Hello,

We supply bench instruments to university and analytical laboratories. Please design and build a single-channel syringe pump for us, about 400 a year. Our customers feed small reactors and flow chips with it, often for days at a very low rate. They also draw samples up, so it must infuse and withdraw.

It should take ordinary syringes from 10 µL to 60 mL, with barrels of 6.5 to 32 mm outside diameter. We need 110 mm of stroke, and 157 N on the plunger with any of them. Withdrawing can take a pull of 80 N. Speeds run from 0.2 µm/min to 30 mm/min, and at the slowest the plunger should still advance at least five times a minute.

If the power fails, line pressure must not push the plunger back. If the line blocks, the pump must stop and say so. The user must be able to free the drive with one hand, pressing with no more than 15 N, and slide it up to the plunger. They also want a mechanical limit of travel that they can set at either end.

Bench space is short: at most 280 mm wide, 220 mm deep and 190 mm high with the largest syringe clamped, though the syringe itself may overhang. People carry it about, so keep it under 4 kg. Syringes leak, and a spill on top must not reach the mains or the electronics.

It runs on 100 to 240 V through an IEC 60320 C14 inlet and has to satisfy IEC 61010-1. We need a touch screen, separate run and stop keys that work in gloves, RS485, USB, a 15-pin control socket and a foot pedal socket.

You are a sheet-metal and machine shop, so at this quantity please plan on no moulds or press tools, and on one fitter with hand tools.

Regards

## Design

**What 157 N at the plunger costs at the screw**

The syringe has to lie above whatever drives it, so the thrust is never in line with the drive. I put an 8 mm lead screw between two 6 mm guide rods, 60 mm apart and all at one height, 11 mm above a flat deck. A 120 degree V in a fixed block carries the barrel. The axis of a 32 mm barrel then lies 34 mm above the screw, and that is the worst case.

The pusher runs on four bronze bushes, two to a rod, with centres 16 mm apart. The offset thrust loads each end with 157 × 34 / 16 = 334 N, or 667 N over both ends. With poor bushes at 0.25 friction that adds 167 N, so the nut must give about 324 N. I size for 330 N. Each rod carries half of the 5.3 N m tilt. Even if one side of the pusher took all of that half, the stress is 2,670 N mm / 21.2 mm³ = 126 MPa, which is easy for hardened shaft.

A longer pusher would cut the friction, but its length comes off the stroke: 156 mm between the blocks, less 20 mm of pusher and two 8 mm stop collars, leaves 120 mm. The 10 mm beyond the 110 are for slim 60 mL syringes.

**Steps small enough for 0.2 µm/min**

A 1.8 degree stepper at 64 microsteps, straight on a 1 mm lead, makes 12,800 steps a millimetre, or 2.6 a minute at the slowest speed. That misses the five. It would also stand in line with the screw, 11 mm above the deck, where a 42 mm motor needs 21 mm, and add at least 34 mm to the 234 mm over the blocks. So the motor hangs under the deck and drives by toothed belt, 16 to 40 teeth. That gives 32,000 steps a millimetre and 6.4 a minute, with no gearhead. Top speed is only 75 rpm at the motor.

The screw needs about 330 N × (0.16 + 0.16 × 3.5) mm, or 0.25 N m with its bearings. Through the belt, at 96% efficiency, that is 0.104 N m at the motor. A NEMA 17 motor of 0.26 N m at 0.8 A, capped at 0.56 A, gives 0.18 N m, less 0.012 of detent: 1.6 times the need. It stalls at about 540 N at the nut, with 0.171 N m / 5.09 mm = 34 N of pull in a 9 mm wide belt.

The lead angle's tangent is 1 / (π × 7) = 0.045, less than any friction I expect, so the thread holds without a brake.

The screw's thrust bearings sit in the syringe block, the same block that takes the barrel flange. When infusing, the loaded length of screw is in tension, the force closes inside that block, and the end block takes none of it; the screw's bearing there floats. Two sealed angular-contact bearings are held by a 4 mm steel cap. At stall it bends to about 110 MPa, before the nip on the bearings is added.

The 40-tooth pulley with its belt reaches 24.1 mm above the deck, too high for the 20 mm end block, so it also goes into the syringe block, in a pocket open from below. That leaves 1.5 mm of metal under the V.

**Letting go of the thread**

With a closed nut the user would wait four minutes for a full stroke. I use a half nut instead: an 11 mm phosphor bronze bar that slides across the pusher, with a window round the screw and a slot round the front rod. Its teeth lie behind the screw. A spring presses them in, and a button at the front pushes them 2 mm out. Acetal bushes at both faces of the pusher back the screw.

The flank angle matters. Ordinary 30 degree flanks would push the nut out with up to 330 × tan 30° = 190 N. At 7 degrees it is 41 N, which friction of 0.1 (33 N) and the spring (8.4 N) just hold; at the 540 N of a stall it takes 0.11. The teeth bear on about 57 mm², so 5.8 MPa. The screw is quenched and tempered 42CrMo4, blackened, and turned with a cut thread.

If the power fails under full thrust, the thread stays loaded and the button may not move it. So the screw runs on through the end block to a 20 mm knurled hand knob, which backs the pusher off first. That takes 330 N × (0.16 × 3.5 - 0.16) mm, or 0.13 N m, and about 0.17 N m with the bearings and the motor's detent: 17 N at the rim. The knob stands in a notch of the block, so it adds nothing to the width.

**Holding any syringe, both ways**

A flat bar on a sprung post presses the barrel into the V. The post rises 30 mm in all, and the spring gives 6 to 17 N. Two 2 mm stainless plates trap the barrel flange and the thumb rest. Each has two tabs, slotted and locked by bought knobs, so flange thickness doesn't matter much. With its ends held by the tabs, the wider plate takes the 80 N pull at 80 × 86 / 8 / 7 = 123 MPa; if the tabs gave freely, it would be twice that, past the 205 MPa at which 304 may yield. A split collar either side of the pusher, on the front rod, sets the limits of travel. There are no limit switches, and so no wires to the pusher.

**A case from the brake, and a closed deck**

With no moulds, the case is one 1.2 mm steel blank with five bends and two welded sides, powder coated. The blocks and the pusher are milled from 6061 and anodised; rod and bearing seats are finished in one set-up so that they line up. The rods bottom in their seats and so space the blocks. Clamp knob, hand knob, collars, button and post are turned; brackets, guard and flange plates are laser cut and, where needed, bent.

The belt must pass through the deck. A foam gasket round its pocket and a foam wiper round the clamp post, both squeezed from 2 to 1.4 mm under the syringe block, close those openings. The other holes in the deck hold bolts. Inside, an earthed steel partition shuts the inlet, the earth stud and the supply's terminals into one rear corner; only the 24 V pair leaves it, through a grommet. The bought 24 V, 1.1 A supply gives 26 W for a draw of about 20 W. Every plug on the main board has a different number of ways.

A disc with eight slots on the motor's rear shaft, read by an optical fork, reports a stall. The controller then disables the driver, having backed off first so that the nut can be released.

**Order of assembly and service**

Rods, screw, pusher and blocks go together on the bench, with the belt already on its pulley. The rods are locked with both blocks clamped to a flat plate, the hand knob is fixed to the screw, and the drive is then bolted to the deck from inside. Supply, inlet and partition follow. The belt's loop hangs through the deck; the small pulley is laid in it, the motor slides 17 mm into the pulley, and its bracket is drawn forward to tension the belt. Clamp, port board, base and flange plates come last. The base carries the main board and swings open with its cables plugged in. The open thread needs grease every 100 running hours, which is about every four days in continuous use. A new belt means taking the drive off the deck, the price of hiding it.

**Check against the request**

- Barrels of 6.5 to 32 mm: met. The smallest stands 0.5 mm above the block, and the clamp has 2 mm to spare over the largest.
- 60 mL syringes: met by estimate. 126 mm lie between pusher and barrel flange with the collar on. A 29 mm bore fills completely; in 116 mm a slim 26.6 mm one would take only about 56 mL. The missing 4 mL take 7.2 mm, so 2.8 of the extra 10 mm are left for thick flanges. Slim syringes are still to be measured.
- Stroke 110 mm: met, at 120 mm with both collars parked. A barrel flange and thumb rest of up to 14 mm together leave the full 110, or up to 12 mm if the plates become 3 mm thick.
- 157 N with any syringe: the motor has 1.6 times the need by calculation. A dry thread cuts that to about 1.3. The half nut's hold isn't shown: 41.4 N against 40.5 N rests on a guessed friction of 0.1. If the half nut has less in the pusher's bore (the turning thread hardly helps), the flanks must be cut at under 7 degrees.
- 80 N pull: to be tested, for the bending of both flange plates and the grip of their knobs. Unless the tabs are shown to hold the ends, the plates must be 3 mm thick, for 246 × (2 / 3)² = 109 MPa.
- Speed range and five advances a minute: met as commanded, at 6.4. Whether friction lets each microstep through is to be tested. One adds only 0.18 N m × sin (90° / 64) = 0.0044 N m, so if they bunch, the belt drive needs more reduction.
- Holding without power: the thread can't run back, at 0.045 against a friction of 0.1, but this too hangs on the half nut staying in.
- Blocked line: partly missed. Infusing, it works at ordinary speeds but is far too slow at the slowest. One slot of the disc is 0.05 mm of plunger travel, which takes about four hours at 0.2 µm/min. Withdrawing, a block never stalls the motor, as vacuum and seals pull with 80 N at most. Stall thrust is also well above 157 N, so the current must be turned down for delicate syringes. Forgetting that can burst a glass one. A force sensor in the pusher, reading push and pull, must stop the pump at a limit that comes with the chosen syringe, and well before it if the force keeps rising: at the slowest speed, even 0.1 mm of give in piston and plates puts the limit off by eight hours. That brings a cable to the pusher after all, sealed where it passes the deck. Behind the barrel flange the clamp's friction, about 6 N × (1 + 1 / sin 60°) × 0.25 = 3.2 N, would hide a 10 µL syringe, where 100 bar in a 0.46 mm bore makes 1.7 N. A blocked draw in that one pulls with only 0.17 mm² × 0.1 N/mm² = 0.02 N, too little to show, so the manual must say which sizes are guarded.
- Release force: met with the thread unloaded, 8.4 to 10.8 N. If the power fails under full thrust, friction on the flanks and in the pusher's bore can take it past 15 N, to 330 N × (2 × 0.16 - tan 7°) + 8.4 N = 73 N, so the user must first unload the thread with the hand knob. That case is missed, and the buyer has still to be asked whether the extra step will do. The rear feet stand on two tongues of the base plate, 17 mm behind the case. Under the case, 35 mm further forward, they would let the pump tip at an estimated 16 N; here it takes 31 N × 35 / 100 = 11 N more, or 27 N.
- Limits of travel: there at both ends. The collars' grip is to be tested, and so is the twist on the pusher, since they stop it on the front rod alone. If either fails, the rear rod needs collars too.
- Size: met, 255 wide, 215 deep over the rear feet, and 167 mm high with the clamp fully raised, against 280, 220 and 190. The force sensor will add its thickness to the width, which has 25 mm to spare.
- Mass: met, 3.2 kg of the 4 allowed.
- Spills, gloved keys and IEC 61010-1: to be tested. A spill over the back edge runs down to nine open vents, 9 mm below the deck and above the port board, and on to the inlet and sockets; the whole back edge needs a drip edge.
- 100 to 240 V, inlet, touch screen, data, control and pedal sockets: met.
- No moulds or press tools, one fitter: met. The overlay's keys are formed over a simple plate.
- Also to be tested: the bearing cap at the tight end of its nip, once its bending there is worked out, and the half nut's hold at stall. If the cap would yield, the shims must come in finer steps, for less nip; a thicker cap is stressed more by the same nip.

**What comes next**

The model that follows doesn't have the force sensor yet, and that holds up its release.

1. Choose the sensor, time it on a blocked line at the slowest speed, and find the smallest syringe that it guards each way.
2. Measure slim 60 mL syringes, since only 2.8 of the 10 mm are to spare.
3. Measure the tipping force.
4. Measure the release after a power cut under full thrust, with the hand knob turned back first.

design.py (build123d, millimetres) builds the pieces and their assembly, and ends with product, the parts list, where each made piece names the folder of its shop programs. Its other words: bodies: what moves as one, the first standing still; joins: how the copies of a body hold; joints: a tree, each at 0 in the pose drawn; after: joints that move first; holds_by: the pair that keeps a setting, or hand, or load; stops: copies that meet at the end of a range; couples: gears, screws, belts and cables; springs: their two ends; cables: drawn only; order: each copy with the way it comes from, and how far; show: about six seconds of the product at work; comes_out: pulls right out; yearly: how many are made in a year; spec: the ratings, loads, sizes and flows of such a product; turn: leaves its place by turning; drives: what moves each axis; tools: tool points with their payload. Part 1 of 3:

FILE: design.py
"""Benchtop syringe pump: one channel, infuse and withdraw, 120 mm stroke, 157 N."""
import math

from build123d import *


# ---------------------------------------------------------------- threads and fits
PITCH = {3: 0.5, 4: 0.7, 5: 0.8, 6: 1.0}
CLEAR = {3: 3.4, 4: 4.5}
WASHER_T = {3: 0.5, 4: 0.8}
CLINCH_HOLE = 4.2  # M3 self-clinching nuts and standoffs
LEAD_IN = 0.3
EDGE_BREAK, EDGE_R = 0.25, 0.5  # outer edges of the blocks and the pusher, and the shell's open cut edges
REAM_STOCK = 0.2  # a reamed hole is drilled this much smaller
REAM_SHORT = 1.0  # and this much deeper
TO_RIGHT, TO_LEFT, TO_REAR, TO_FRONT, DOWN = (0, 90, 0), (0, -90, 0), (-90, 0, 0), (90, 0, 0), (180, 0, 0)

# ---------------------------------------------------------------- case
CASE_W, CASE_D = 255, 190
SHEET, SHEET_R = 1.2, 1.5
SEAM_R = 0.7  # the welded side edges are dressed round
FOOT_D, FOOT_H, FOOT_WEB = 16, 7, 3
BASE_T, BASE_INSET, BASE_R = 2, 1.5, 2
SKIRT_Z = FOOT_H + BASE_T
LIP_Z, DECK_Z = SKIRT_Z + 15, SKIRT_Z + 80
SLOPE = 43
DECK_Y = (DECK_Z - LIP_Z) / math.tan(math.radians(SLOPE))
RETURN_W = 14
CASE_PROFILE = [(RETURN_W, SKIRT_Z), (0, SKIRT_Z), (0, LIP_Z), (DECK_Y, DECK_Z), (CASE_D, DECK_Z), (CASE_D, SKIRT_Z), (CASE_D - RETURN_W, SKIRT_Z)]
BASE_SCREWS = [(x, y) for y in (7.5, CASE_D - 7.5) for x in (-116, 0, 116)]
FEET = [(x, y) for y in (35, 207) for x in (-102, 102)]
TONGUE = (28, 41)  # carries a rear foot out behind the case, so that a push on the release button doesn't tip the pump
VENT_AT, VENT_L, VENT_W, VENT_PITCH, VENT_COUNT = (40, 122), 44, 3, 8, 10
OUTLET_AT, OUTLET_L, OUTLET_COUNT = (81, 70), 20, 9
PANEL = Plane((0, 0, LIP_Z), (1, 0, 0), (0, -math.sin(math.radians(SLOPE)), math.cos(math.radians(SLOPE))))
REAR = Plane((0, CASE_D, 0), (-1, 0, 0), (0, 1, 0))  # as seen from behind
WALL_Y = CASE_D - SHEET

# ---------------------------------------------------------------- front panel, measured up the slope
OVERLAY_W, OVERLAY_H, OVERLAY_T, OVERLAY_S = 230, 84, 0.254, 47.7  # 10 mil film
DISPLAY_AT = (-2, 50)
WINDOW_W, WINDOW_H, WINDOW_R, WINDOW_GAP = 106, 61, 3, 0.3
SCREEN_W, SCREEN_H, SCREEN_T = 95, 54, 1.5  # 4.3 inch, 480 x 272
DISPLAY_W, DISPLAY_H = 112, 68
GASKET_T, GASKET_SET = 2, 1.4
STANDOFF_L = 8
DISPLAY_POSTS = [(x, s) for s in (-37, 37) for x in (-45, 45)]
FRAME_H, FRAME_WINDOW = 84, (94, 54)
KEY_X, KEY_H, EMBOSS_DRAFT = 82.5, 10.5, 45
JOG_S, JOG_L, JOG_GAP = 50.3, 15, 5
RUN_S, RUN_L, RUN_TIP, RUN_POINT, RUN_GAP = 27.2, 54, 8, 5, 2
KEYS = [(KEY_X + x, JOG_S) for x in (-10, 10)] + [(KEY_X + x, RUN_S) for x in (-18, 0, 18)]
LAMPS = [(98, 70.6), (58, 16.6), (78, 16.6), (98, 16.6)]
LAMP_WINDOW, LENS_D, LENS_H = 3.2, 4.2, 0.4
KEY_HOLE, LENS_STEM, LENS_L, LENS_BED, LAMP_H = 6, 3, 2.4, 0.05, 5.3
SWITCH_H, STEM_H, STEM_D, KEY_TRAVEL = 3.6, 8.5, 3.5, 0.25  # 6 x 6 tactile switch
EMBOSS = STEM_H - STANDOFF_L  # each key's roof lies on its stem; paint and adhesive lift it 0.12 clear

# ---------------------------------------------------------------- drive: blocks, rods, screw
AXIS_Y, AXIS_H = 130, 11
AXIS_Z = DECK_Z + AXIS_H
BLOCK_W, BLOCK_R = 90, 3
END_X, END_L, END_H = -122, 27, 20
BLOCK_X, BLOCK_L, BLOCK_H = 61, 51, 33
SPAN_X = END_X + END_L
ROD_D, ROD_Y = 6, 30
ROD_SEAT, ROD_REAMED, ROD_BORE, ROD_EDGE = 10.5, 10, 6.02, 1  # the rod's chamfer clears the end of the reaming
ROD_L = BLOCK_X - SPAN_X + 2 * ROD_SEAT  # pushed home on the flat floors of their seats, the rods space the blocks
ROD_LOCK = 5  # set screw, from the block's face; the deck is closed under it, so that no spill reaches the mains bay or the boards
ROD_LOCKS = [(x, AXIS_Y + y) for x in (SPAN_X - ROD_LOCK, BLOCK_X + ROD_LOCK) for y in (-ROD_Y, ROD_Y)]
OUTER_Y, POST_X = 37.5, 16.5
END_BOLTS = [(11, y) for y in (-OUTER_Y, OUTER_Y)]
PARTITION_BOLT = (17, -7)  # clear of the screw's shaft
END_NOTCH, END_NOTCH_W, END_NOTCH_R = 10, 50, 4  # room for the hand knob and two fingers
THROUGH_BOLTS = [(30.5, y) for y in (-OUTER_Y, OUTER_Y)]
BLIND_BOLTS = [(9, -19), (44, 30)]  # their heads stand clear of the motor bracket as it slides in
BOLT_THREAD = 10
VEE_ANGLE, VEE_DEPTH = 120, 6.5
VEE_HALF = VEE_DEPTH * math.tan(math.radians(VEE_ANGLE / 2))
SCREW_D, LEAD, JOURNAL_D, SHAFT_D = 8, 1, 6, 5
# Thread 8 x 1, greased: its flanks are too steep for thrust to push the half nut out, and its crests are bevelled, so that the nut drops in.
SCREW_ROOT, RUN_OUT, RUN_OUT_D = 6, 1.5, 5.8
FLANK, ROOT_FLAT, CREST_ANGLE, CREST_FLAT = 7, 0.36, 120, 0.15  # the flanks bear 0.65 deep
NUT_CREST, NUT_ROOT = 6.4, 8.4  # the spring seats the nut on the flanks, and the room at the roots lets it follow their wear
FLOAT_BEARING, FLOAT_SEAT = (JOURNAL_D, 13, 5), 12.985  # 686, pressed into an N7 seat
FIXED_BEARING = (JOURNAL_D, 17, 6)  # 706, a sealed and matched pair
END_RELIEF_D, END_RELIEF = 10, 7
CAP_W, CAP_H, CAP_T, CAP_R, CAP_BORE, CAP_BOLT, CAP_GAP = 36, 19, 4, 3.5, 8.5, 13, 0.3  # the cap lies flat on the floor of its seat
SHIM = (13, 16.9, 0.5)  # chosen in steps of 0.05 to suit the pair, so that the cap nips the outer rings by 0.01 to 0.06
BEARING_SEAT = 2 * FIXED_BEARING[2] + SHIM[2]
CAP_THREAD, CAP_SINK, CAP_RELIEF = 8, 6.9, 11  # the relief clears the inner ring and is packed with grease
SHOULDER_BORE = 14
POCKET_X, POCKET_L, POCKET_W, POCKET_H, POCKET_R = 33.5, 27, 38, 25, 5.5  # pulley and belt go in together from below; a spare belt passes flat by the pulley's end
LEDGE, GASKET_PLAY, WIPER_D, WIPER_BORE = 3, 0.2, 12, 5.8  # foam under the syringe block keeps spills out of the case
SPACER_D, SPACER_L = 9, 2
BEARING_X = BLOCK_X + CAP_T
SPACER_X = BEARING_X + 2 * FIXED_BEARING[2]
LOCKNUT_X = SPACER_X + SPACER_L
SCREW_START, THREAD_START, THREAD_END = SPAN_X - FLOAT_BEARING[2] - 0.5, SPAN_X + 4, 58
LOCK_START, LOCK_END, SCREW_END = LOCKNUT_X - 1.5, LOCKNUT_X + 8, 104
FLAT_R, FLAT_L, CENTRE_D = 2, 6, 2
HAND_KNOB_D, HAND_KNOB_L, HAND_KNOB_GAP = 20, 10, 1  # unloads the thread after a power cut
HAND_KNOB_X = END_X + END_NOTCH - HAND_KNOB_GAP - HAND_KNOB_L
SCREW_TIP = HAND_KNOB_X + 1

# ---------------------------------------------------------------- belt, motor and stall sensor
BELT_PITCH, BELT_L, BELT_W, BELT_T, PITCH_LINE = 2, 150, 9, 0.6, 0.254  # 150-2GT-9
SMALL_TEETH, LARGE_TEETH = 16, 40  # 200 steps x 64 x 2.5 = 32,000 microsteps a millimetre
SMALL_R, LARGE_R = (teeth * BELT_PITCH / (2 * math.pi) for teeth in (SMALL_TEETH, LARGE_TEETH))
BELT_FREE = BELT_L - math.pi * (SMALL_R + LARGE_R)
CENTRES = (BELT_FREE + math.sqrt(BELT_FREE**2 - 8 * (LARGE_R - SMALL_R) ** 2)) / 4
BELT_LEAN, TENSION = 20, 8  # the belt leans forward, so sliding the bracket along its slots under the deck tensions it
BELT_WAY = Vector(0, -math.sin(math.radians(BELT_LEAN)), -math.cos(math.radians(BELT_LEAN)))
MOTOR_Y, MOTOR_Z = AXIS_Y + CENTRES * BELT_WAY.Y, AXIS_Z + CENTRES * BELT_WAY.Z
PULLEY_X, HUB_L, RIM_T, TEETH_W = LOCK_END, 7, 1, BELT_W + 1
MOTOR_PULLEY_X = PULLEY_X - RIM_T
BELT_X = PULLEY_X + HUB_L + TEETH_W / 2
BELT_SLOT = (14, 36)  # the loop hangs through the deck here, and can't leave its pulley
MOTOR_W, MOTOR_L, MOTOR_HOLES, MOTOR_THREAD, PILOT_D, TAIL_L, OUTPUT_L = 42.3, 34, 31, 6, 22, 17, 24  # NEMA 17
MOUNT_X = 78
MOTOR_X = MOUNT_X - MOTOR_L
MOTOR_SCREWS = [(a * MOTOR_HOLES / 2, b * MOTOR_HOLES / 2) for a in (-1, 1) for b in (-1, 1)]
MOUNT_T, MOUNT_W, MOUNT_FOOT, MOUNT_WEB, MOUNT_REAR, MOUNT_FORK, MOUNT_RELIEF = 3, 96, 21, 46, 27, (-27, 13), 2.5
MOUNT_SLIDE = 17  # the motor comes up this far to the left, and slides its shaft into the pulley
MOUNT_DROP = DECK_Z - SHEET - MOTOR_Z
DISC_D, DISC_T, DISC_HUB, DISC_HUB_L, DISC_SLOTS, DISC_SLOT_W, DISC_SLOT_R = 28, 1, 12, 7, 8, 3, 10
DISC_BACK = 15  # from the motor's rear face
SENSOR_DROP, SENSOR_W, SENSOR_FOOT, SENSOR_TOP, SENSOR_POST_L = 26.6, 40, 22, 10, 6
SENSOR_POSTS = [(0, y) for y in (-9, 9)]
GUARD_L, GUARD_W, GUARD_TOP, GUARD_FOOT, GUARD_GAP = 24, 39, 24, -16.5, 4.5  # a hood over the stall disc, which the sensor board closes below
GUARD_SIDE, GUARD_NECK, GUARD_NOTCH = 10.5, 23, 5  # its upper corners are open for the driver

# ---------------------------------------------------------------- pusher and half nut
PUSHER_X, PUSHER_L, PUSHER_W, PUSHER_H, PUSHER_LIFT, PUSHER_R = -16, 20, 85, 50, 2, 4
BUSH_RIM, STEADY_RIM = 10, 12
BUSH_D, BUSH_L, BUSH_FLANGE, BUSH_PRESS, BUSH_SEAT = 8, 4, 1, 0.03, 10.3  # one at each face, so that the half nut passes between them
STEADY_BORE, STEADY_D, STEADY_PRESS, STEADY_SEAT = 8.08, 10, 0.06, 12.3  # a plain bush each side of the half nut backs the screw
BUSH_BORE = 6.05  # burnished in line after pressing; it bears 0.05 of mismatch between the rods' centres
NUT_BORE, NUT_D, NUT_FLOOR, NUT_BACK, NUT_SUNK = 11, 10.94, 22, 12, 2
NUT_FRONT = -PUSHER_W / 2 + NUT_SUNK
RELEASE, NUT_PLAY, NUT_HORN, NUT_WINDOW_R = 2, 0.3, 1.4, 1.6  # the teeth begin this far behind the axis, and wrap 140 degrees at half depth
NUT_STUD, NUT_STUD_L, NUT_CUP_D, NUT_CUP = 4, 6, 7.5, 5
DOG_Y, DOG_D, DOG_L, DOG_SCREW_L, KEYWAY_W, KEYWAY_DEPTH = -15, 2, 1.6, 6, 2.1, 1.8  # ISO 4028 M3 x 6: it keys the half nut, and keeps it in with the screw out
BUTTON_D, BUTTON_L, BUTTON_WELL = 12, 10.5, 13
BUTTON_THREAD = 7
WELL_DEPTH = NUT_SUNK + RELEASE - LEAD_IN  # the button's chamfer seats in the bore's lead-in, and holds the half nut clear of rod, screw and dog point
NUT_SPRING = dict(wire=0.7, outer=7, active_coils=7, free_length=22, fitted_length=NUT_FLOOR - NUT_BACK + NUT_CUP)  # 8.5 to 11 N
COLLAR_D, COLLAR_L, COLLAR_SLIT, COLLAR_HINGE, COLLAR_SCREW, COLLAR_SEAT, COLLAR_STEP, COLLAR_TILT = 20, 8, 1, 2.5, 6.5, 4.5, 3.5, 25
STROKE_BACK = PUSHER_X - SPAN_X - COLLAR_L
STROKE_ON = BLOCK_X - COLLAR_L - PUSHER_X - PUSHER_L

# ---------------------------------------------------------------- flange plates and their knobs
PLATE_T, PLATE_BEND_R, PLATE_R, RECESS, RECESS_PLAY, RELIEF_W, RELIEF_L = 2, 2, 2, 2.15, 0.25, 2, 5
FLANGE_T = 1.8  # the syringe's thumb rest and barrel flange
TAB_SLOT_W, COLLAR_WAY = 4.4, 22
PLUNGER_TAB_H, PLUNGER_TAB_W, PLUNGER_TAB_L, PLUNGER_OPEN, PLUNGER_FOOT = 37, 12, 23.5, 5, 15
NOTCH = [(12, PUSHER_H), (9, 36), (0, 26.5)]
RETAINER_TAB_H, RETAINER_TAB_W, RETAINER_TAB_L, RETAINER_OPEN, RETAINER_FOOT = 22, 13, 28, 9, 15
RETAINER_KNOB_X, RETAINER_RECESS_L, RECESS_R, RETAINER_WAY = 8.5, 28, 3.5, 10
PLATE_SHUT = 0.5  # further travel, for flanges down to 1.3 mm
KNOB_R, KNOB_WAIST, KNOB_FLANK, KNOB_HUB_D, KNOB_HUB_L, KNOB_T, KNOB_STUD, KNOB_THREAD = 13.5, 8.3, 30, 10, 4, 7, 10, 9.5
PLUNGER_PLATE_X = PUSHER_X + PUSHER_L + FLANGE_T
RETAINER_X = BLOCK_X - FLANGE_T

# ---------------------------------------------------------------- syringe, 10 mL, and its clamp
BARREL_D, BARREL_BORE, BARREL_L, BARREL_FLANGE = 17.2, 14.427, 78, (32, 20)
LUER_D, LUER_L, LUER_TAPER = 4, 9.5, 0.06  # 6% Luer slip
THUMB_D, RIB_W, RIB_NECK, PLUNGER_L, PISTON_L = 20, 13.6, 9, 85, 8.5
HUB_X, NEEDLE_HUB_L, NEEDLE_D, NEEDLE_L, SHEATH_L = 142.5, 18, 0.8, 54.5, 61
SYRINGE_OUT, DRAW, DOSE = 40, 23, 38  # lifted clear of the clamp; the plunger's travel to the 10 mL mark and to the end
SYRINGE_H = BLOCK_H - VEE_DEPTH + BARREL_D / 2 / math.sin(math.radians(VEE_ANGLE / 2))
BAR_H = SYRINGE_H + BARREL_D / 2
CLAMP_DROP = BAR_H - BLOCK_H
BAR_W, BAR_L, BAR_T, BAR_R, BAR_BACK, BAR_HOLE, BAR_EDGE = 24, 51, 4, 3.5, 7.5, 4.1, 0.5
GRIP_D, GRIP_H, NECK_D, NECK_H, GRIP_THREAD = 20, 7, 12, 4, 7
KNURL_COUNT, KNURL_ANGLE, KNURL_DEPTH = 40, 30, 0.2
POST_BORE, POST_D = 6, 5.95
POST_STUD, POST_THREAD, POST_WAY = 10, 6.8, 7
HEAD_D, HEAD_H, HEAD_FLATS, HEAD_SLOT = 9, 2, 7, (12.5, 7.1)  # the post's head keys it to the bar, and can't pass the block
CLAMP_LIFT, CLAMP_CLEAR, CLAMP_SWING = 18, 10, 90  # takes barrels of 6.5 to 32 mm
CLAMP_SPRING = dict(wire=0.9, outer=10, active_coils=20, free_length=72, fitted_length=44)  # 6 to 17 N
SEAT_D, SEAT_T, SLEEVE_D, SEAT_BORE = 11, 2, 7.8, 6.1
SLEEVE_L = CLAMP_SPRING["fitted_length"] - CLAMP_LIFT
CLIP_D, CLIP_T, CLIP_GROOVE, POST_TAIL = 5, 0.7, 0.75, 2.5  # DIN 6799 5
CLIP_H = -SHEET - CLAMP_SPRING["fitted_length"] - SEAT_T
POST_L = BAR_H - CLIP_H + CLIP_GROOVE + POST_TAIL
LABEL_SIDE, LABEL_T, LABEL_AT = 16, 0.15, (9, 6)

# ---------------------------------------------------------------- boards, supply and rear wall
BOARD_T, BOARD_R, BOARD_HOLE = 1.6, 2, 3.2
XH_PITCH, XH_W, XH_H, XH_PLUG_H = 2.5, 5.8, 7, 9.8  # JST XH
MAIN_AT, MAIN_W, MAIN_D = (15, 56), 140, 64
MAIN_Z = FOOT_H + STANDOFF_L
MAIN_HOLES = [(x, y) for y in (-27, 27) for x in (-65, 65)]
MAIN_PLUGS = {"supply": (2, -54, 27), "motor": (4, -4, 27), "sensor": (3, 12, 27), "ports": (12, 42, 27), "display": (5, 8, -26), "keys": (11, 42, -26)}  # no two alike
KEY_BOARD_AT, KEY_BOARD_W, KEY_BOARD_H = (84.5, 44), 59, 66
KEY_POSTS = [(x, s) for s in (16.6, 62) for x in (68, 108)]
KEY_PLUG = (84, 39)
SENSOR_BOARD, SENSOR_BOARD_X, SENSOR_PLUG = (26, 28), -4.5, (-13, 0)
PORT_Z, PORT_AT, PORT_W, PORT_D = 21, (22.5, 171.3), 137, 34
PORT_PLUGS = {"main": (12, 22, 158.5), "pedal": (3, 60, 158.5)}
USB_X, DSUB_X, LINK_XS, RJ_X, LUG_XS = 63.7, 34.4, (2.6, -9.6), -26, (86, -41)
USB, LINK, RJ = (12, 11, 16.4), (8, 13, 17), (15.5, 13.5, 17.8)  # USB type B, IEEE 1394 6-pin upright, RJ45
DSUB_RISE, DSUB_BOLTS, DSUB_FLANGE, DSUB_SHELL = 6.3, 33.3, (39.2, 12.6), (24.7, 7.9)  # DA-15
PORT_PEGS = [((USB_X, CASE_D - 10.3), 12, 2.3), ((DSUB_X, CASE_D - SHEET - 9.5), DSUB_BOLTS, 3.2), ((RJ_X, CASE_D - 7.65), 11.4, 3.2)]  # middle, spacing and size of each socket's two pegs
PORT_GAP, LUG_W, LUG_RISE = 0.5, 7, 12
PEDAL_AT, PEDAL_D, GROUND_AT, EARTH_AT = (USB_X, 48), 12, (DSUB_X, 48), (-108, 62)
SERRATED_T, RING_LUG_T, NUT_M4_H = 0.5, 0.8, 3.2
LUG_DEPTHS = (SERRATED_T, SERRATED_T + RING_LUG_T + NUT_M4_H)  # the inlet's earth has the first nut to itself
INLET_AT, INLET_FLANGE, INLET_CUT, INLET_DEPTH = (-75, 37), (50, 31), (47, 27.5), 20  # IEC 60320 C14 with fuse and switch
INLET_PINS, INLET_ROCKER = -13.5, 15
SUPPLY_AT, SUPPLY, SUPPLY_HOLES, SUPPLY_THREAD, TERMINAL_PITCH = (-21, 70), (78, 51, 28), 66.5, 5, 7.62  # on the rear wall, with its terminals in the mains bay
TERMINALS, TERMINAL_Z, TERMINAL_WELL = (14, 5 * TERMINAL_PITCH + 2, 15), 4, 6
TERMINATOR_AT, TERMINATOR_WAY = (-22, 160), (9, 5)  # the RS485 terminator's switch, set through the base

# ---------------------------------------------------------------- mains bay and cable ties
BAY_X, BAY_Y, BAY_GAP = -48, 135, 1  # an earthed partition closes the rear left corner round inlet, earth stud and the supply's terminals
BAY_SHELF, BAY_RELIEF, BAY_FLANGE = SUPPLY_AT[1] - SUPPLY[2] / 2 - BAY_GAP, 4, 17
BAY_SCREW, BAY_LUG_H = (-58, 17), 10  # its lug on the rear wall, under the inlet, where the paint is masked
GROMMET_AT, GROMMET_D, GROMMET_HOLE, GROMMET_BORE, GROMMET_LIP = (-85, 70), 14, 11, 8, 1.5
TIE_W, TIE_T, TIE_SPAN, TIE_RISE, TIE_SLOT = 2.5, 0.9, 6.4, 2.4, (1.8, 3.4)
# a tie's z points from the sheet to its leads, and y runs along them
MAINS_TIE = Location((-104, BAY_Y + SHEET, INLET_AT[1]), (-90, 0, 90))
SUPPLY_TIES = [Location((GROMMET_AT[0], BAY_Y, z), TO_FRONT) for z in (44, 24)]
MOTOR_TIE, SENSOR_TIE = Location((-13, -GUARD_W / 2, 0), (90, 0, 90)), Location((-GUARD_L, 0, 5), (0, -90, 90))
PORTS_TIE = Location((-DISC_BACK, 0, -SENSOR_DROP), DOWN)
TERMINAL_TIE_X = -84  # round live and neutral alone: if one slips its terminal, the other holds it

BOTTOM = (Align.CENTER, Align.CENTER, Align.MIN)
TOP = (Align.CENTER, Align.CENTER, Align.MAX)


# ================================================================ features that several pieces share
def folded(plane, corners, thickness, radius, side):
    """Section of a folded sheet, from the corners of its outer face."""
    with BuildSketch(plane) as section:
        with BuildLine():
            FilletPolyline(*corners, radius=radius + thickness)
            offset(amount=thickness, side=side)
        make_face()
    return section.sketch


def half_section(*points):
    """Half of a round piece, as (radius, z) points."""
    with BuildSketch(Plane.XZ) as section:
        Polygon(*points, align=None)
    return section.sketch


def drill_depth(size, thread):
    return thread + 2.5 * PITCH[size]


def tapped_hole(size, thread):
    CounterSinkHole(size / 2, size / 2 + 0.1, thread, 90)
    Cylinder((size - PITCH[size]) / 2, drill_depth(size, thread), align=TOP, mode=Mode.SUBTRACT)


def reamed_hole(diameter, depth):
    CounterSinkHole(diameter / 2, diameter / 2 + LEAD_IN, depth, 90)
    Cylinder((round(diameter, 1) - REAM_STOCK) / 2, depth + REAM_SHORT, align=TOP, mode=Mode.SUBTRACT)


def rod_seat():
    CounterSinkHole(ROD_BORE / 2, ROD_BORE / 2 + LEAD_IN, ROD_REAMED, 90)
    Cylinder((ROD_D - REAM_STOCK) / 2, ROD_SEAT, align=TOP, mode=Mode.SUBTRACT)


def tie_slots():
    for x in (-(TIE_SPAN + TIE_T) / 2, (TIE_SPAN + TIE_T) / 2):
        with Locations((x, 0, 0)):
            Box(*TIE_SLOT, SHEET, align=TOP, mode=Mode.SUBTRACT)


def block_blank(length, height):
    """A fixed block from x = 0 on, with round shoulders and broken edges."""
    with BuildPart() as blank:
        with BuildSketch():
            RectangleRounded(length, BLOCK_W, EDGE_R, align=(Align.MIN, Align.CENTER))
        extrude(amount=height)
        chamfer(blank.edges().group_by(Axis.Z)[-1], EDGE_BREAK)
        with BuildSketch(Plane.YZ) as section:
            Rectangle(BLOCK_W, height, align=(Align.CENTER, Align.MIN))
            fillet(section.vertices().group_by(Axis.Y)[-1], BLOCK_R)
        extrude(amount=length, mode=Mode.INTERSECT)
    return blank.part


def thread_turn(root, crest):
    """One right-handed turn of the groove between two diameters, from +x at z = 0."""
    depth, outward = abs(crest - root) / 2, math.copysign(1, crest - root)
    flank, point = math.tan(math.radians(FLANK)), math.tan(math.radians(CREST_ANGLE / 2))
    mouth = (LEAD - CREST_FLAT) / 2
    knee = (ROOT_FLAT / 2 - mouth + depth * point) / (point - flank)
    past = CREST_FLAT / 4
    side = [(0, ROOT_FLAT / 2), (knee, ROOT_FLAT / 2 + knee * flank), (depth + past, mouth + past * point)]
    with BuildPart() as turn:
        with BuildLine():
            Helix(LEAD, LEAD, root / 2)
        with BuildSketch(Plane.XZ):
            Polygon(*[(root / 2 + outward * rise, outward * hand * half) for hand in (-1, 1) for rise, half in side[::-hand]], align=None)
        sweep(is_frenet=True)
    return turn.part


def underside(places):
    return [Location((x, y, 0), (180, 0, 0)) for x, y in places]


def on_left(x, ys, z=AXIS_H):
    return [Location((x, y, z), (0, -90, 0)) for y in ys]


def on_right(x, ys, z=AXIS_H):
    return [Location((x, y, z), (0, 90, 0)) for y in ys]


def on_sides(x, y, z):
    return [Location((x, -y, z), (90, 0, 0)), Location((x, y, z), (-90, 0, 0))]


def d_shape(width, height, radius):
    with BuildSketch() as shape:
        Trapezoid(width + 1, height, 80, rotation=180)
        fillet(shape.vertices(), radius)
    return shape.sketch


# ================================================================ case
def make_shell(dressed=True):
    with BuildPart() as shell:
        extrude(folded(Plane.YZ, CASE_PROFILE, SHEET, SHEET_R, Side.RIGHT), CASE_W / 2, both=True)
        if dressed:
            outside = shell.faces().sort_by(Axis.Z)[-1].edges().filter_by(Axis.Y)
            fillet(outside, SEAM_R)
        with BuildSketch(PANEL):
            with Locations(DISPLAY_AT):
                RectangleRounded(WINDOW_W + WINDOW_GAP, WINDOW_H + WINDOW_GAP, WINDOW_R)
                with Locations(*DISPLAY_POSTS):
                    Circle(CLINCH_HOLE / 2)
            with Locations(*KEY_POSTS):
                Circle(CLINCH_HOLE / 2)
            with Locations(*KEYS):
                Circle(KEY_HOLE / 2)
            with Locations(*LAMPS):
                Circle(LAMP_WINDOW / 2)
        extrude(amount=-SHEET, mode=Mode.SUBTRACT)
        with BuildSketch(Plane.XY.offset(DECK_Z)):
            with Locations((END_X, AXIS_Y)), Locations(*END_BOLTS, PARTITION_BOLT):
                Circle(CLEAR[4] / 2)
            with Locations((BLOCK_X, AXIS_Y)):
                with Locations(*THROUGH_BOLTS, *BLIND_BOLTS):
                    Circle(CLEAR[4] / 2)
                with Locations((POST_X, OUTER_Y)):
                    Circle(POST_WAY / 2)
            with Locations((BELT_X, AXIS_Y)):
                RectangleRounded(*BELT_SLOT, 2)
        extrude(amount=-SHEET, mode=Mode.SUBTRACT)
        with BuildSketch(REAR):  # sockets and vents
            for x, (width, height, _) in [(USB_X, USB), (RJ_X, RJ), *[(x, LINK) for x in LINK_XS]]:
                with Locations((-x, PORT_Z + height / 2)):
                    RectangleRounded(width + 2 * PORT_GAP, height + 2 * PORT_GAP, 0.6)
            with Locations((-DSUB_X, PORT_Z + DSUB_RISE)):
                add(d_shape(DSUB_SHELL[0] + 2, DSUB_SHELL[1] + 2.5, 2.5))
            with Locations((-OUTLET_AT[0], OUTLET_AT[1])), GridLocations(VENT_PITCH, 0, OUTLET_COUNT, 1):
                SlotOverall(OUTLET_L, VENT_W, rotation=90)
        extrude(amount=-SHEET, mode=Mode.SUBTRACT)
        if dressed:  # fingers meet these openings and the ends of the return flanges
            openings = [edge for wire in shell.faces().sort_by(Axis.Y)[-1].inner_wires() for edge in wire.edges()]
            flange_ends = shell.faces().filter_by(Axis.Y).filter_by_position(Axis.Y, RETURN_W - SHEET, CASE_D - RETURN_W + SHEET).group_by(Axis.Z)[0]
            chamfer([*openings, *flange_ends.edges()], EDGE_BREAK)
        with BuildSketch(REAR):  # holes that a flange or a head covers
            with Locations((-INLET_AT[0], INLET_AT[1])):
                RectangleRounded(*INLET_CUT, 1)
            with Locations((-DSUB_X, PORT_Z + DSUB_RISE)), GridLocations(DSUB_BOLTS, 0, 2, 1):
                Circle(BOARD_HOLE / 2)
            with Locations(*[(-x, PORT_Z + LUG_RISE) for x in LUG_XS], (-BAY_SCREW[0], BAY_SCREW[1])):
                Circle(CLEAR[3] / 2)
            with Locations((-SUPPLY_AT[0], SUPPLY_AT[1])), GridLocations(SUPPLY_HOLES, 0, 2, 1):
                Circle(CLEAR[3] / 2)
            for (x, z), diameter in [(PEDAL_AT, PEDAL_D + 0.2), (GROUND_AT, CLEAR[4]), (EARTH_AT, 4)]:
                with Locations((-x, z)):
                    Circle(diameter / 2)
        extrude(amount=-SHEET, mode=Mode.SUBTRACT)
        with BuildSketch(Plane.XY.offset(SKIRT_Z)):
            with Locations(*BASE_SCREWS):
                Circle(CLINCH_HOLE / 2)
        extrude(amount=SHEET, mode=Mode.SUBTRACT)
    return shell.part


def make_side_panel():
    with BuildPart() as side:
        with BuildSketch() as outline:
            Polygon(*CASE_PROFILE[-2:0:-1], align=None)
            fillet(outline.vertices(), SHEET_R + SHEET)
            offset(amount=-SHEET)
            with Locations((CASE_D / 2, SKIRT_Z)):
                Rectangle(CASE_D - 2 * RETURN_W - 0.4, 2 * SHEET, align=(Align.CENTER, Align.MIN))
        extrude(amount=SHEET)
    return side.part


def make_base_plate():
    with BuildPart() as base:
        with BuildSketch():
            with Locations((0, CASE_D / 2)):
                RectangleRounded(CASE_W - 2 * BASE_INSET, CASE_D - 2 * BASE_INSET, BASE_R)
            with Locations(*[(x, y + FOOT_D / 2) for x, y in FEET[2:]]):
                RectangleRounded(*TONGUE, FOOT_D / 2, align=(Align.CENTER, Align.MAX))
            with Locations(*BASE_SCREWS):
                Circle(CLEAR[3] / 2, mode=Mode.SUBTRACT)
            with Locations(*FEET):
                Circle(CLINCH_HOLE / 2, mode=Mode.SUBTRACT)
            with Locations(MAIN_AT), Locations(*MAIN_HOLES):
                Circle(CLINCH_HOLE / 2, mode=Mode.SUBTRACT)
            with Locations(VENT_AT), GridLocations(VENT_PITCH, 0, VENT_COUNT, 1):
                SlotOverall(VENT_L, VENT_W, rotation=90, mode=Mode.SUBTRACT)
            with Locations(TERMINATOR_AT):
                SlotOverall(*TERMINATOR_WAY, mode=Mode.SUBTRACT)
        extrude(amount=BASE_T)
    return base.part


def make_mains_partition():
    """Drawn where it stands: a front wall with a flange under the deck, and a low wall that runs back under the supply."""
    left, foot, top = -CASE_W / 2 + SHEET + BAY_GAP, SKIRT_Z + BAY_GAP, DECK_Z - SHEET
    lug_foot, lug_top, right = BAY_SCREW[1] - BAY_LUG_H / 2, BAY_SCREW[1] + BAY_LUG_H / 2, BAY_X - BAY_RELIEF
    with BuildPart() as partition:
        plan = [(left, BAY_Y), (BAY_X, BAY_Y), (BAY_X, WALL_Y), (BAY_X - BAY_FLANGE, WALL_Y)]
        extrude(folded(Plane.XY.offset(foot), plan, SHEET, SHEET_R, Side.LEFT), BAY_SHELF - foot, dir=(0, 0, 1))
        with BuildSketch(Plane.YZ.offset(BAY_X)):
            with Locations((WALL_Y, lug_top)):
                Rectangle(BAY_RELIEF, BAY_SHELF, align=(Align.MAX, Align.MIN))
            with Locations((WALL_Y, lug_foot)):
                Rectangle(RETURN_W, BAY_SHELF, align=(Align.MAX, Align.MAX))
        extrude(amount=-BAY_FLANGE, mode=Mode.SUBTRACT)
        upright = [(BAY_Y + SHEET, BAY_SHELF), (BAY_Y + SHEET, top), (BAY_Y - BAY_FLANGE, top)]
        extrude(folded(Plane.YZ.offset(left), upright, SHEET, SHEET_R, Side.LEFT), right - left, dir=(1, 0, 0))
        fillet(partition.edges().filter_by(Axis.Z).group_by(Axis.Y)[0], 2)
        with Locations((END_X + PARTITION_BOLT[0], AXIS_Y + PARTITION_BOLT[1], top)):
            Hole(CLEAR[4] / 2, SHEET)
        with Locations(Location((BAY_SCREW[0], WALL_Y, BAY_SCREW[1]), TO_REAR)):
            Hole(CLINCH_HOLE / 2, SHEET)
        with Locations(Location((GROMMET_AT[0], BAY_Y, GROMMET_AT[1]), TO_FRONT)):
            Hole(GROMMET_HOLE / 2, SHEET)
        with Locations(MAINS_TIE, *SUPPLY_TIES):
            tie_slots()
    return partition.part


def key_outlines(inset):
    """Fast reverse, fast forward, start, pause and stop."""
    half = KEY_H / 2
    with BuildSketch() as keys:
        with Locations((KEY_X, JOG_S)):
            SlotOverall(2 * JOG_L + JOG_GAP, KEY_H)
            Rectangle(JOG_GAP, 2 * KEY_H, mode=Mode.SUBTRACT)
        fillet([v for v in keys.vertices() if abs(v.X - KEY_X) < JOG_GAP], 1.5)
        with Locations((KEY_X, RUN_S)):
            SlotOverall(RUN_L, KEY_H)
            for turn in (0, 180):
                inner, outer = RUN_TIP - RUN_GAP, RUN_TIP
                Polygon((inner, 0), (inner + RUN_POINT, -half), (outer + RUN_POINT, -half), (outer, 0), (outer + RUN_POINT, half), (inner + RUN_POINT, half), align=None, rotation=turn, mode=Mode.SUBTRACT)
        if inset:
            offset(amount=-inset, kind=Kind.INTERSECTION)
    return keys.sketch


def key_hollows():
    with BuildPart() as hollows:
        extrude(key_outlines(OVERLAY_T * math.tan(math.radians(45 - EMBOSS_DRAFT / 2))), EMBOSS, taper=EMBOSS_DRAFT)
    return hollows.part


def make_overlay():
    with BuildPart() as overlay:
        with BuildSketch():
            with Locations((0, OVERLAY_S)):
                RectangleRounded(OVERLAY_W, OVERLAY_H, 0.5)
            with Locations(DISPLAY_AT):
                RectangleRounded(WINDOW_W, WINDOW_H, WINDOW_R, mode=Mode.SUBTRACT)
            with Locations(*LAMPS):
                Circle(LAMP_WINDOW / 2, mode=Mode.SUBTRACT)
        extrude(amount=OVERLAY_T)
        extrude(key_outlines(0).moved(Pos(0, 0, OVERLAY_T)), EMBOSS, taper=EMBOSS_DRAFT)
        add(key_hollows(), mode=Mode.SUBTRACT)
    return overlay.part


def make_display_gasket():
    with BuildPart() as gasket:
        with BuildSketch():
            RectangleRounded(DISPLAY_W + 1, DISPLAY_H + 1, 2)
            RectangleRounded(WINDOW_W + WINDOW_GAP, WINDOW_H + WINDOW_GAP, WINDOW_R, mode=Mode.SUBTRACT)
        extrude(amount=GASKET_T)
    return gasket.part


def make_display_bracket():
    with BuildPart() as frame:
        with BuildSketch():
            RectangleRounded(DISPLAY_W - 4, FRAME_H, 4)
            RectangleRounded(*FRAME_WINDOW, 4, mode=Mode.SUBTRACT)
            with Locations(*DISPLAY_POSTS):
                Circle(CLEAR[3] / 2, mode=Mode.SUBTRACT)
        extrude(amount=SHEET)
    return frame.part


# ================================================================ drive
def make_end_block():
    with BuildPart() as block:
        add(block_blank(END_L, END_H))
        with BuildSketch():  # notch round the hand knob
            RectangleRounded(2 * END_NOTCH, END_NOTCH_W, END_NOTCH_R)
        extrude(amount=END_H, mode=Mode.SUBTRACT)
        with Locations(*on_right(END_L, (-ROD_Y, ROD_Y))):
            rod_seat()
        with Locations(*on_right(END_L, [0])):
            CounterSinkHole(FLOAT_SEAT / 2, FLOAT_SEAT / 2 + LEAD_IN, FLOAT_BEARING[2], 90)
            Hole(END_RELIEF_D / 2, END_RELIEF)
            Hole(JOURNAL_D / 2)
        with Locations(*underside([*END_BOLTS, PARTITION_BOLT])):
            tapped_hole(4, BOLT_THREAD)
        with Locations(*underside([(END_L - ROD_LOCK, y) for y in (-ROD_Y, ROD_Y)])):
            tapped_hole(4, AXIS_H - 1)
    return block.part


def make_syringe_block():
    with BuildPart() as block:
        add(block_blank(BLOCK_L, BLOCK_H))
        with BuildSketch(Plane.YZ):
            Polygon((0, BLOCK_H - VEE_DEPTH), (VEE_HALF, BLOCK_H), (-VEE_HALF, BLOCK_H), align=None)
        extrude(amount=BLOCK_L, mode=Mode.SUBTRACT)
        with BuildSketch(Plane.XZ.offset(BLOCK_W / 2 - RECESS)):
            with Locations((0, RETAINER_TAB_H)):
                RectangleRounded(2 * RETAINER_RECESS_L, RETAINER_TAB_W + 2 * RECESS_PLAY, RECESS_R)
        recess = extrude(amount=RECESS, mode=Mode.SUBTRACT)
        mirror(recess, Plane.XZ, mode=Mode.SUBTRACT)
        with Locations(*on_sides(RETAINER_KNOB_X, BLOCK_W / 2 - RECESS, RETAINER_TAB_H)):
            tapped_hole(4, KNOB_THREAD)
        with Locations(*[(POST_X, y, BLOCK_H) for y in (-OUTER_Y, OUTER_Y)]):
            CounterSinkHole(POST_BORE / 2, POST_BORE / 2 + LEAD_IN, BLOCK_H, 90)
        with Locations(*[(x, y, BLOCK_H) for x, y in THROUGH_BOLTS]):
            CounterSinkHole((4 - PITCH[4]) / 2, 2.1, BLOCK_H, 90)
        with BuildSketch():  # belt pocket
            with Locations((POCKET_X, 0)):
                RectangleRounded(POCKET_L, POCKET_W, POCKET_R)
        extrude(amount=POCKET_H, mode=Mode.SUBTRACT)
        with BuildSketch():  # seats of the deck gasket and the post's wiper
            with Locations((POCKET_X, 0)):
                RectangleRounded(POCKET_L + 2 * LEDGE, POCKET_W + 2 * LEDGE, POCKET_R + LEDGE)
            with Locations((POST_X, OUTER_Y)):
                Circle(WIPER_D / 2 + GASKET_PLAY)
        extrude(amount=GASKET_SET, mode=Mode.SUBTRACT)
        with BuildSketch(Plane.YZ):  # seat of the bearing cap
            RectangleRounded(CAP_W + 2 * CAP_GAP, 2 * (AXIS_H + CAP_H / 2 + CAP_GAP), CAP_R)
        extrude(amount=CAP_T, mode=Mode.SUBTRACT)
        with Locations(*on_left(CAP_T, [0])):
            CounterSinkHole(FIXED_BEARING[1] / 2, FIXED_BEARING[1] / 2 + LEAD_IN, BEARING_SEAT, 90)
            Hole(SHOULDER_BORE / 2, POCKET_X - POCKET_L / 2)
        with Locations(*on_left(CAP_T, (-CAP_BOLT, CAP_BOLT))):
            tapped_hole(3, CAP_THREAD)
        with Locations(*on_left(0, (-ROD_Y, ROD_Y))):
            rod_seat()
        with Locations(*underside(THROUGH_BOLTS + BLIND_BOLTS)):
            tapped_hole(4, BOLT_THREAD)
        with Locations(*underside([(ROD_LOCK, y) for y in (-ROD_Y, ROD_Y)])):
            tapped_hole(4, AXIS_H - 1)
    return block.part


def make_deck_gasket():
    rim = LEDGE - GASKET_PLAY
    with BuildPart() as gasket:
        with BuildSketch():
            RectangleRounded(POCKET_L + 2 * rim, POCKET_W + 2 * rim, POCKET_R + rim)
            RectangleRounded(POCKET_L, POCKET_W, POCKET_R, mode=Mode.SUBTRACT)
        extrude(amount=GASKET_T)
    return gasket.part


def make_post_wiper():
    with BuildPart() as wiper:
        Cylinder(WIPER_D / 2, GASKET_T, align=BOTTOM)
        Hole(WIPER_BORE / 2)
    return wiper.part


def make_pusher():
    with BuildPart() as pusher:
        with Locations((0, 0, PUSHER_LIFT)):
            Box(PUSHER_L, PUSHER_W, PUSHER_H - PUSHER_LIFT, align=(Align.MIN, Align.CENTER, Align.MIN))
        fillet(pusher.edges().filter_by(Axis.X).group_by(Axis.Z)[-1], PUSHER_R)
        chamfer(pusher.faces().filter_by(Axis.X).edges(), EDGE_BREAK)
        with Locations(*[(PUSHER_L / 2, y, PLUNGER_TAB_H) for y in (-PUSHER_W / 2, PUSHER_W / 2)]):
            Box(PUSHER_L, 2 * RECESS, PLUNGER_TAB_W + 2 * RECESS_PLAY, mode=Mode.SUBTRACT)
        with Locations(*on_sides(PUSHER_L / 2, PUSHER_W / 2 - RECESS, PLUNGER_TAB_H)):
            tapped_hole(4, KNOB_THREAD)
        for ys, bore, seat in (((-ROD_Y, ROD_Y), BUSH_D, BUSH_SEAT), ([0], STEADY_D, STEADY_SEAT)):
            with Locations(*on_right(PUSHER_L, ys), *on_left(0, ys)):
                CounterBoreHole(bore / 2, seat / 2, BUSH_FLANGE, PUSHER_L)
            with Locations(*on_right(PUSHER_L - BUSH_FLANGE, ys), *on_left(BUSH_FLANGE, ys)):
                CounterSinkHole(bore / 2, bore / 2 + LEAD_IN, BUSH_L, 90)
        with Locations(on_sides(PUSHER_L / 2, PUSHER_W / 2, AXIS_H)[0]):
            CounterSinkHole(BUTTON_WELL / 2, BUTTON_WELL / 2 + LEAD_IN, WELL_DEPTH, 90)
        with Locations(on_sides(PUSHER_L / 2, PUSHER_W / 2 - WELL_DEPTH, AXIS_H)[0]):
            reamed_hole(NUT_BORE, PUSHER_W / 2 - WELL_DEPTH + NUT_FLOOR - REAM_SHORT)
        with Locations(*on_left(0, [DOG_Y])):
            tapped_hole(3, DOG_SCREW_L)
    return pusher.part


def make_guide_rod():
    with BuildPart() as rod:
        Cylinder(ROD_D / 2, ROD_L)
        chamfer(rod.edges().filter_by(GeomType.CIRCLE), ROD_EDGE)
    return rod.part


def make_lead_screw():
    journal, major, shaft, edge = JOURNAL_D / 2, SCREW_D / 2, SHAFT_D / 2 - 0.01, 0.5
    groove, neck, run_in = thread_turn(SCREW_ROOT, SCREW_D), RUN_OUT_D / 2, THREAD_START - 2 * RUN_OUT
    with BuildPart() as screw:
        revolve(half_section((0, SCREW_TIP + CENTRE_D / 2 / math.tan(math.radians(30))), (CENTRE_D / 2, SCREW_TIP), (shaft - edge, SCREW_TIP), (shaft, SCREW_TIP + edge), (shaft, SCREW_START), (journal, SCREW_START + edge),
                             (journal, run_in), (neck, run_in), (neck, THREAD_START), (major - 0.7, THREAD_START), (major, THREAD_START + 0.7),
                             (major, THREAD_END), (neck, THREAD_END), (neck, THREAD_END + RUN_OUT), (major, THREAD_END + RUN_OUT),
                             (major, BEARING_X), (journal, BEARING_X), (journal, LOCK_END - edge), (shaft, LOCK_END), (shaft, SCREW_END - edge), (shaft - edge, SCREW_END), (0, SCREW_END)), Axis.Z)
        with Locations(*[(0, 0, z) for z in range(THREAD_START - LEAD, THREAD_END + LEAD, LEAD)]):
            add(groove, mode=Mode.SUBTRACT)
        with Locations(*[(FLAT_R, 0, z) for z in (HAND_KNOB_X + HAND_KNOB_L / 2, PULLEY_X + HUB_L / 2)]):
            Box(SHAFT_D, SHAFT_D, FLAT_L, align=(Align.MIN, Align.CENTER, Align.CENTER), mode=Mode.SUBTRACT)
    return screw.part


def make_hand_knob():
    with BuildPart() as knob:
        Cylinder(HAND_KNOB_D / 2, HAND_KNOB_L, align=BOTTOM)
        chamfer(knob.edges().filter_by(GeomType.CIRCLE), 0.7)
        with PolarLocations(HAND_KNOB_D / 2 - KNURL_DEPTH, KNURL_COUNT):  # straight knurl
            Box(1, 1, HAND_KNOB_L, rotation=(0, 0, -45), align=(Align.MIN, Align.MIN, Align.MIN), mode=Mode.SUBTRACT)
        Hole(SHAFT_D / 2 + 0.01)
        with Locations(*on_right(0, [0], HAND_KNOB_L / 2)):
            Cylinder(3 / 2, HAND_KNOB_D, align=BOTTOM, mode=Mode.SUBTRACT)
    return knob.part


def make_bearing_cap():
    with BuildPart() as cap:
        with BuildSketch():
            RectangleRounded(CAP_W, CAP_H, CAP_R)
        extrude(amount=CAP_T)
        with Locations(*underside([(0, 0)])):
            CounterSinkHole(CAP_BORE / 2, CAP_RELIEF / 2, CAP_T, 90)
        with Locations((0, 0, CAP_T)), GridLocations(2 * CAP_BOLT, 0, 2, 1):
            CounterSinkHole(CLEAR[3] / 2, CAP_SINK / 2, CAP_T, 90)
    return cap.part


def make_bearing_spacer():
    with BuildPart() as spacer:
        Cylinder(SPACER_D / 2, SPACER_L, align=BOTTOM)
        Hole(SEAT_BORE / 2)
    return spacer.part


def make_half_nut():
    """Lies along z, with the lead screw through its origin."""
    radius, stud, tip = NUT_D / 2, NUT_STUD / 2, NUT_FRONT - NUT_STUD_L
    groove, way = thread_turn(NUT_ROOT, NUT_CREST), SCREW_D / 2 + NUT_PLAY
    with BuildPart() as nut:
        revolve(half_section((0, tip), (stud - 0.6, tip), (stud, tip + 0.6), (stud, NUT_FRONT - 1.5), (stud - 0.6, NUT_FRONT - 1.5), (stud - 0.6, NUT_FRONT), (radius - 0.4, NUT_FRONT),
                             (radius, NUT_FRONT + 0.4), (radius, NUT_BACK - 0.5), (radius - 0.5, NUT_BACK), (0, NUT_BACK)), Axis.Z)
        with Locations((0, 0, NUT_BACK)):
            Hole(NUT_CUP_D / 2, NUT_CUP)
        with BuildSketch(Plane.YZ) as windows:  # round the screw and the front rod
            with Locations((0, NUT_HORN)):
                Rectangle(2 * way, NUT_HORN + RELEASE, align=(Align.CENTER, Align.MAX))
            fillet(windows.vertices().group_by(Axis.Y)[-1], NUT_WINDOW_R)
            with Locations((0, -RELEASE)):
                Circle(way)
            Circle(NUT_CREST / 2)
            with Locations((0, -ROD_Y - RELEASE / 2)):
                SlotCenterToCenter(RELEASE, ROD_D + 2 * NUT_PLAY, rotation=90)
        extrude(amount=NUT_D, both=True, mode=Mode.SUBTRACT)
        with Locations(*[Plane.YZ.offset((k + 0.5) * LEAD).location for k in range(-7, 6)]):
            add(groove, mode=Mode.SUBTRACT)
        with BuildSketch(Plane.YZ.offset(-radius)):  # keyway
            with Locations((0, DOG_Y - RELEASE / 2)):
                SlotOverall(DOG_D + RELEASE + 2 * NUT_PLAY, KEYWAY_W, rotation=90)
        extrude(amount=KEYWAY_DEPTH, mode=Mode.SUBTRACT)
    return nut.part


def make_release_button():
    with BuildPart() as button:
        Cylinder(BUTTON_D / 2, BUTTON_L, align=BOTTOM)
        chamfer(button.edges().filter_by(GeomType.CIRCLE), 0.5)
        with Locations(*underside([(0, 0)])):
            tapped_hole(NUT_STUD, BUTTON_THREAD)
    return button.part


def make_spring(spring):
    """The room that the coils take"""
    with BuildPart() as coil:
        Cylinder(spring["outer"] / 2, spring["fitted_length"], align=BOTTOM)
        Hole(spring["outer"] / 2 - spring["wire"])
    return coil.part


def make_nut_spring():
    return make_spring(NUT_SPRING)


def make_clamp_spring():
    return make_spring(CLAMP_SPRING)


def make_stop_collar():
    """The clamp screw comes from -y, on the +x side of the bore."""
    with BuildPart() as collar:
        Cylinder(COLLAR_D / 2, COLLAR_L)
        chamfer(collar.edges().filter_by(GeomType.CIRCLE), 0.5)
        with Locations((0, 0, COLLAR_L / 2)):
            CounterSinkHole(ROD_BORE / 2, ROD_BORE / 2 + LEAD_IN, COLLAR_L, 90)
        with BuildSketch():
            with Locations((COLLAR_HINGE - COLLAR_D / 2, 0)):
                Rectangle(COLLAR_D, COLLAR_SLIT, align=(Align.MIN, Align.CENTER))
            with Locations((COLLAR_STEP, -COLLAR_SEAT)):
                Rectangle(COLLAR_D, COLLAR_D, align=(Align.MIN, Align.MAX))
        extrude(amount=COLLAR_L, both=True, mode=Mode.SUBTRACT)
        with Locations(Location((COLLAR_SCREW, 0, 0), (90, 0, 0))):
            Cylinder(CLEAR[3] / 2, COLLAR_D, align=BOTTOM, mode=Mode.SUBTRACT)
            Hole(3 / 2)
    return collar.part

def flange_plate(width, foot, top, tab_h, tab_w, tab_l, stud_x, opening, notch, way):
    """A plate across the rods, from x = 0 back to -PLATE_T, with two slotted tabs that point along +x."""
    half, tip = width / 2, tab_l - PLATE_T
    with BuildPart() as plate:
        with BuildSketch(Plane.YZ) as face:
            with Locations((0, foot)):
                Rectangle(width, top - foot, align=(Align.CENTER, Align.MIN))
            fillet(face.vertices().group_by(Axis.Y)[-1], PLATE_R)
            with Locations((-half, tab_h), (half, tab_h)):
                Rectangle(2 * RELIEF_L, tab_w + 2 * RELIEF_W, mode=Mode.SUBTRACT)
            with Locations((-half, foot), (half, foot)):
                Rectangle(2 * (half - ROD_Y), 2 * (AXIS_H + COLLAR_WAY / 2 - foot), mode=Mode.SUBTRACT)
            with Locations((0, AXIS_H)):
                Circle(way / 2, mode=Mode.SUBTRACT)
            Polygon(*notch[::-1], *[(-y, z) for y, z in notch[:-1]], align=None, mode=Mode.SUBTRACT)
        extrude(amount=-PLATE_T)
        for hand, side in ((1, Side.RIGHT), (-1, Side.LEFT)):
            corners = [(-PLATE_T, hand * (half - RELIEF_L - 3)), (-PLATE_T, hand * half), (tip, hand * half)]
            extrude(folded(Plane.XY.offset(tab_h), corners, PLATE_T, PLATE_BEND_R, side), tab_w / 2, both=True)
        fillet(plate.edges().filter_by(Axis.Y).group_by(Axis.X)[-1], PLATE_R)
        with Locations(*on_right(0, (-ROD_Y, ROD_Y))):
            Hole(COLLAR_WAY / 2, PLATE_T)
        with BuildSketch(Plane.XZ):
            with Locations((stud_x + (opening - PLATE_SHUT) / 2, tab_h)):
                SlotOverall(4 + opening + PLATE_SHUT, TAB_SLOT_W)
        extrude(amount=half, both=True, mode=Mode.SUBTRACT)
    return plate.part


def make_plunger_plate():
    return flange_plate(PUSHER_W, PLUNGER_FOOT, PUSHER_H, PLUNGER_TAB_H, PLUNGER_TAB_W, PLUNGER_TAB_L, FLANGE_T + PUSHER_L / 2, PLUNGER_OPEN, NOTCH, RETAINER_WAY)


def make_barrel_retainer():
    return flange_plate(BLOCK_W, RETAINER_FOOT, BLOCK_H, RETAINER_TAB_H, RETAINER_TAB_W, RETAINER_TAB_L, FLANGE_T + RETAINER_KNOB_X, RETAINER_OPEN, [(VEE_HALF, BLOCK_H), (0, BLOCK_H - VEE_DEPTH)], RETAINER_WAY)


def make_clamp_bar():
    with BuildPart() as bar:
        with BuildSketch():
            with Locations((0, BAR_BACK - BAR_L / 2)):
                RectangleRounded(BAR_W, BAR_L, BAR_R)
        extrude(amount=BAR_T)
        chamfer(bar.edges().filter_by(Axis.Z, reverse=True), BAR_EDGE)
        Hole(BAR_HOLE / 2)
        with BuildSketch():
            SlotOverall(*HEAD_SLOT)
        extrude(amount=HEAD_H, mode=Mode.SUBTRACT)
    return bar.part


def make_clamp_knob():
    with BuildPart() as knob:
        Cylinder(NECK_D / 2, NECK_H, align=BOTTOM)
        with Locations((0, 0, NECK_H)):
            Cylinder(GRIP_D / 2, GRIP_H, align=BOTTOM)
        chamfer(knob.edges().filter_by(GeomType.CIRCLE).group_by(SortBy.RADIUS)[-1], 0.7)
        for hand in (-1, 1):  # diamond knurl
            with Locations((0, 0, NECK_H + GRIP_H / 2)), PolarLocations(GRIP_D / 2 - KNURL_DEPTH, KNURL_COUNT), Locations(Rot(hand * KNURL_ANGLE, 0, 0)):
                Box(1, 1, GRIP_H + 2, rotation=(0, 0, -45), align=(Align.MIN, Align.MIN, Align.CENTER), mode=Mode.SUBTRACT)
        with Locations(*underside([(0, 0)])):
            tapped_hole(4, GRIP_THREAD)
    return knob.part


def make_clamp_post():
    """The underside of the head is at z = 0."""
    radius, groove = POST_D / 2, POST_TAIL - POST_L
    with BuildPart() as post:
        revolve(half_section((0, -POST_L), (radius - 0.5, -POST_L), (radius, 0.5 - POST_L), (radius, groove), (CLIP_D / 2, groove), (CLIP_D / 2, groove + CLIP_GROOVE), (radius, groove + CLIP_GROOVE),
                             (radius, 0), (HEAD_D / 2, 0), (HEAD_D / 2, HEAD_H - LEAD_IN), (HEAD_D / 2 - LEAD_IN, HEAD_H), (2, HEAD_H), (2, POST_STUD - 0.5), (1.5, POST_STUD), (0, POST_STUD)), Axis.Z)
        with GridLocations(0, HEAD_FLATS + HEAD_D, 1, 2):
            Box(HEAD_D, HEAD_D, HEAD_H, align=BOTTOM, mode=Mode.SUBTRACT)
    return post.part


def make_spring_seat():
    with BuildPart() as seat:
        Cylinder(SEAT_D / 2, SEAT_T, align=BOTTOM)
        Cylinder(SLEEVE_D / 2, SEAT_T + SLEEVE_L, align=BOTTOM)
        Hole(SEAT_BORE / 2)
    return seat.part


def make_motor_bracket():
    """The motor's face and axis are at the origin. Two legs, one each side of the belt, lie under the deck."""
    middle, half, web = AXIS_Y - MOTOR_Y, MOUNT_W / 2, MOUNT_WEB / 2
    clear = 2 * MOUNT_T + MOUNT_RELIEF
    neck = MOUNT_DROP - clear
    with BuildPart() as bracket:
        extrude(folded(Plane.XZ.offset(-middle), [(0, -web), (0, MOUNT_DROP), (MOUNT_FOOT, MOUNT_DROP)], MOUNT_T, MOUNT_T, Side.RIGHT), half, both=True)
        with BuildSketch(Plane.YZ):
            Polygon((web, -web), (middle + half, -web), (middle + half, MOUNT_DROP), (middle + MOUNT_REAR, MOUNT_DROP), (middle + MOUNT_REAR, neck), align=None)  # room for the clamp spring
            Polygon((-web, -web), (middle - half, neck), (middle - half, -web), align=None)
        extrude(amount=clear, mode=Mode.SUBTRACT)
        with Locations((0, middle + MOUNT_FORK[0], neck)):
            Box(MOUNT_FOOT, MOUNT_FORK[1] - MOUNT_FORK[0], clear, align=(Align.MIN, Align.MIN, Align.MIN), mode=Mode.SUBTRACT)
        fillet(bracket.edges().filter_by(Axis.X).group_by(Axis.Z)[0] + bracket.edges().filter_by(Axis.Z).group_by(Axis.X)[-1], 3)
        with BuildSketch(Plane.YZ):
            Circle(PILOT_D / 2 + 0.15)
            with Locations(*MOTOR_SCREWS):
                Circle(CLEAR[3] / 2)
        extrude(amount=MOUNT_T, mode=Mode.SUBTRACT)
        with BuildSketch(Plane.XY.offset(MOUNT_DROP)):
            with Locations((BLOCK_X - MOUNT_X, middle)), Locations(*THROUGH_BOLTS):
                SlotCenterToCenter(TENSION, CLEAR[4], rotation=90)
        extrude(amount=-MOUNT_T, mode=Mode.SUBTRACT)
    return bracket.part
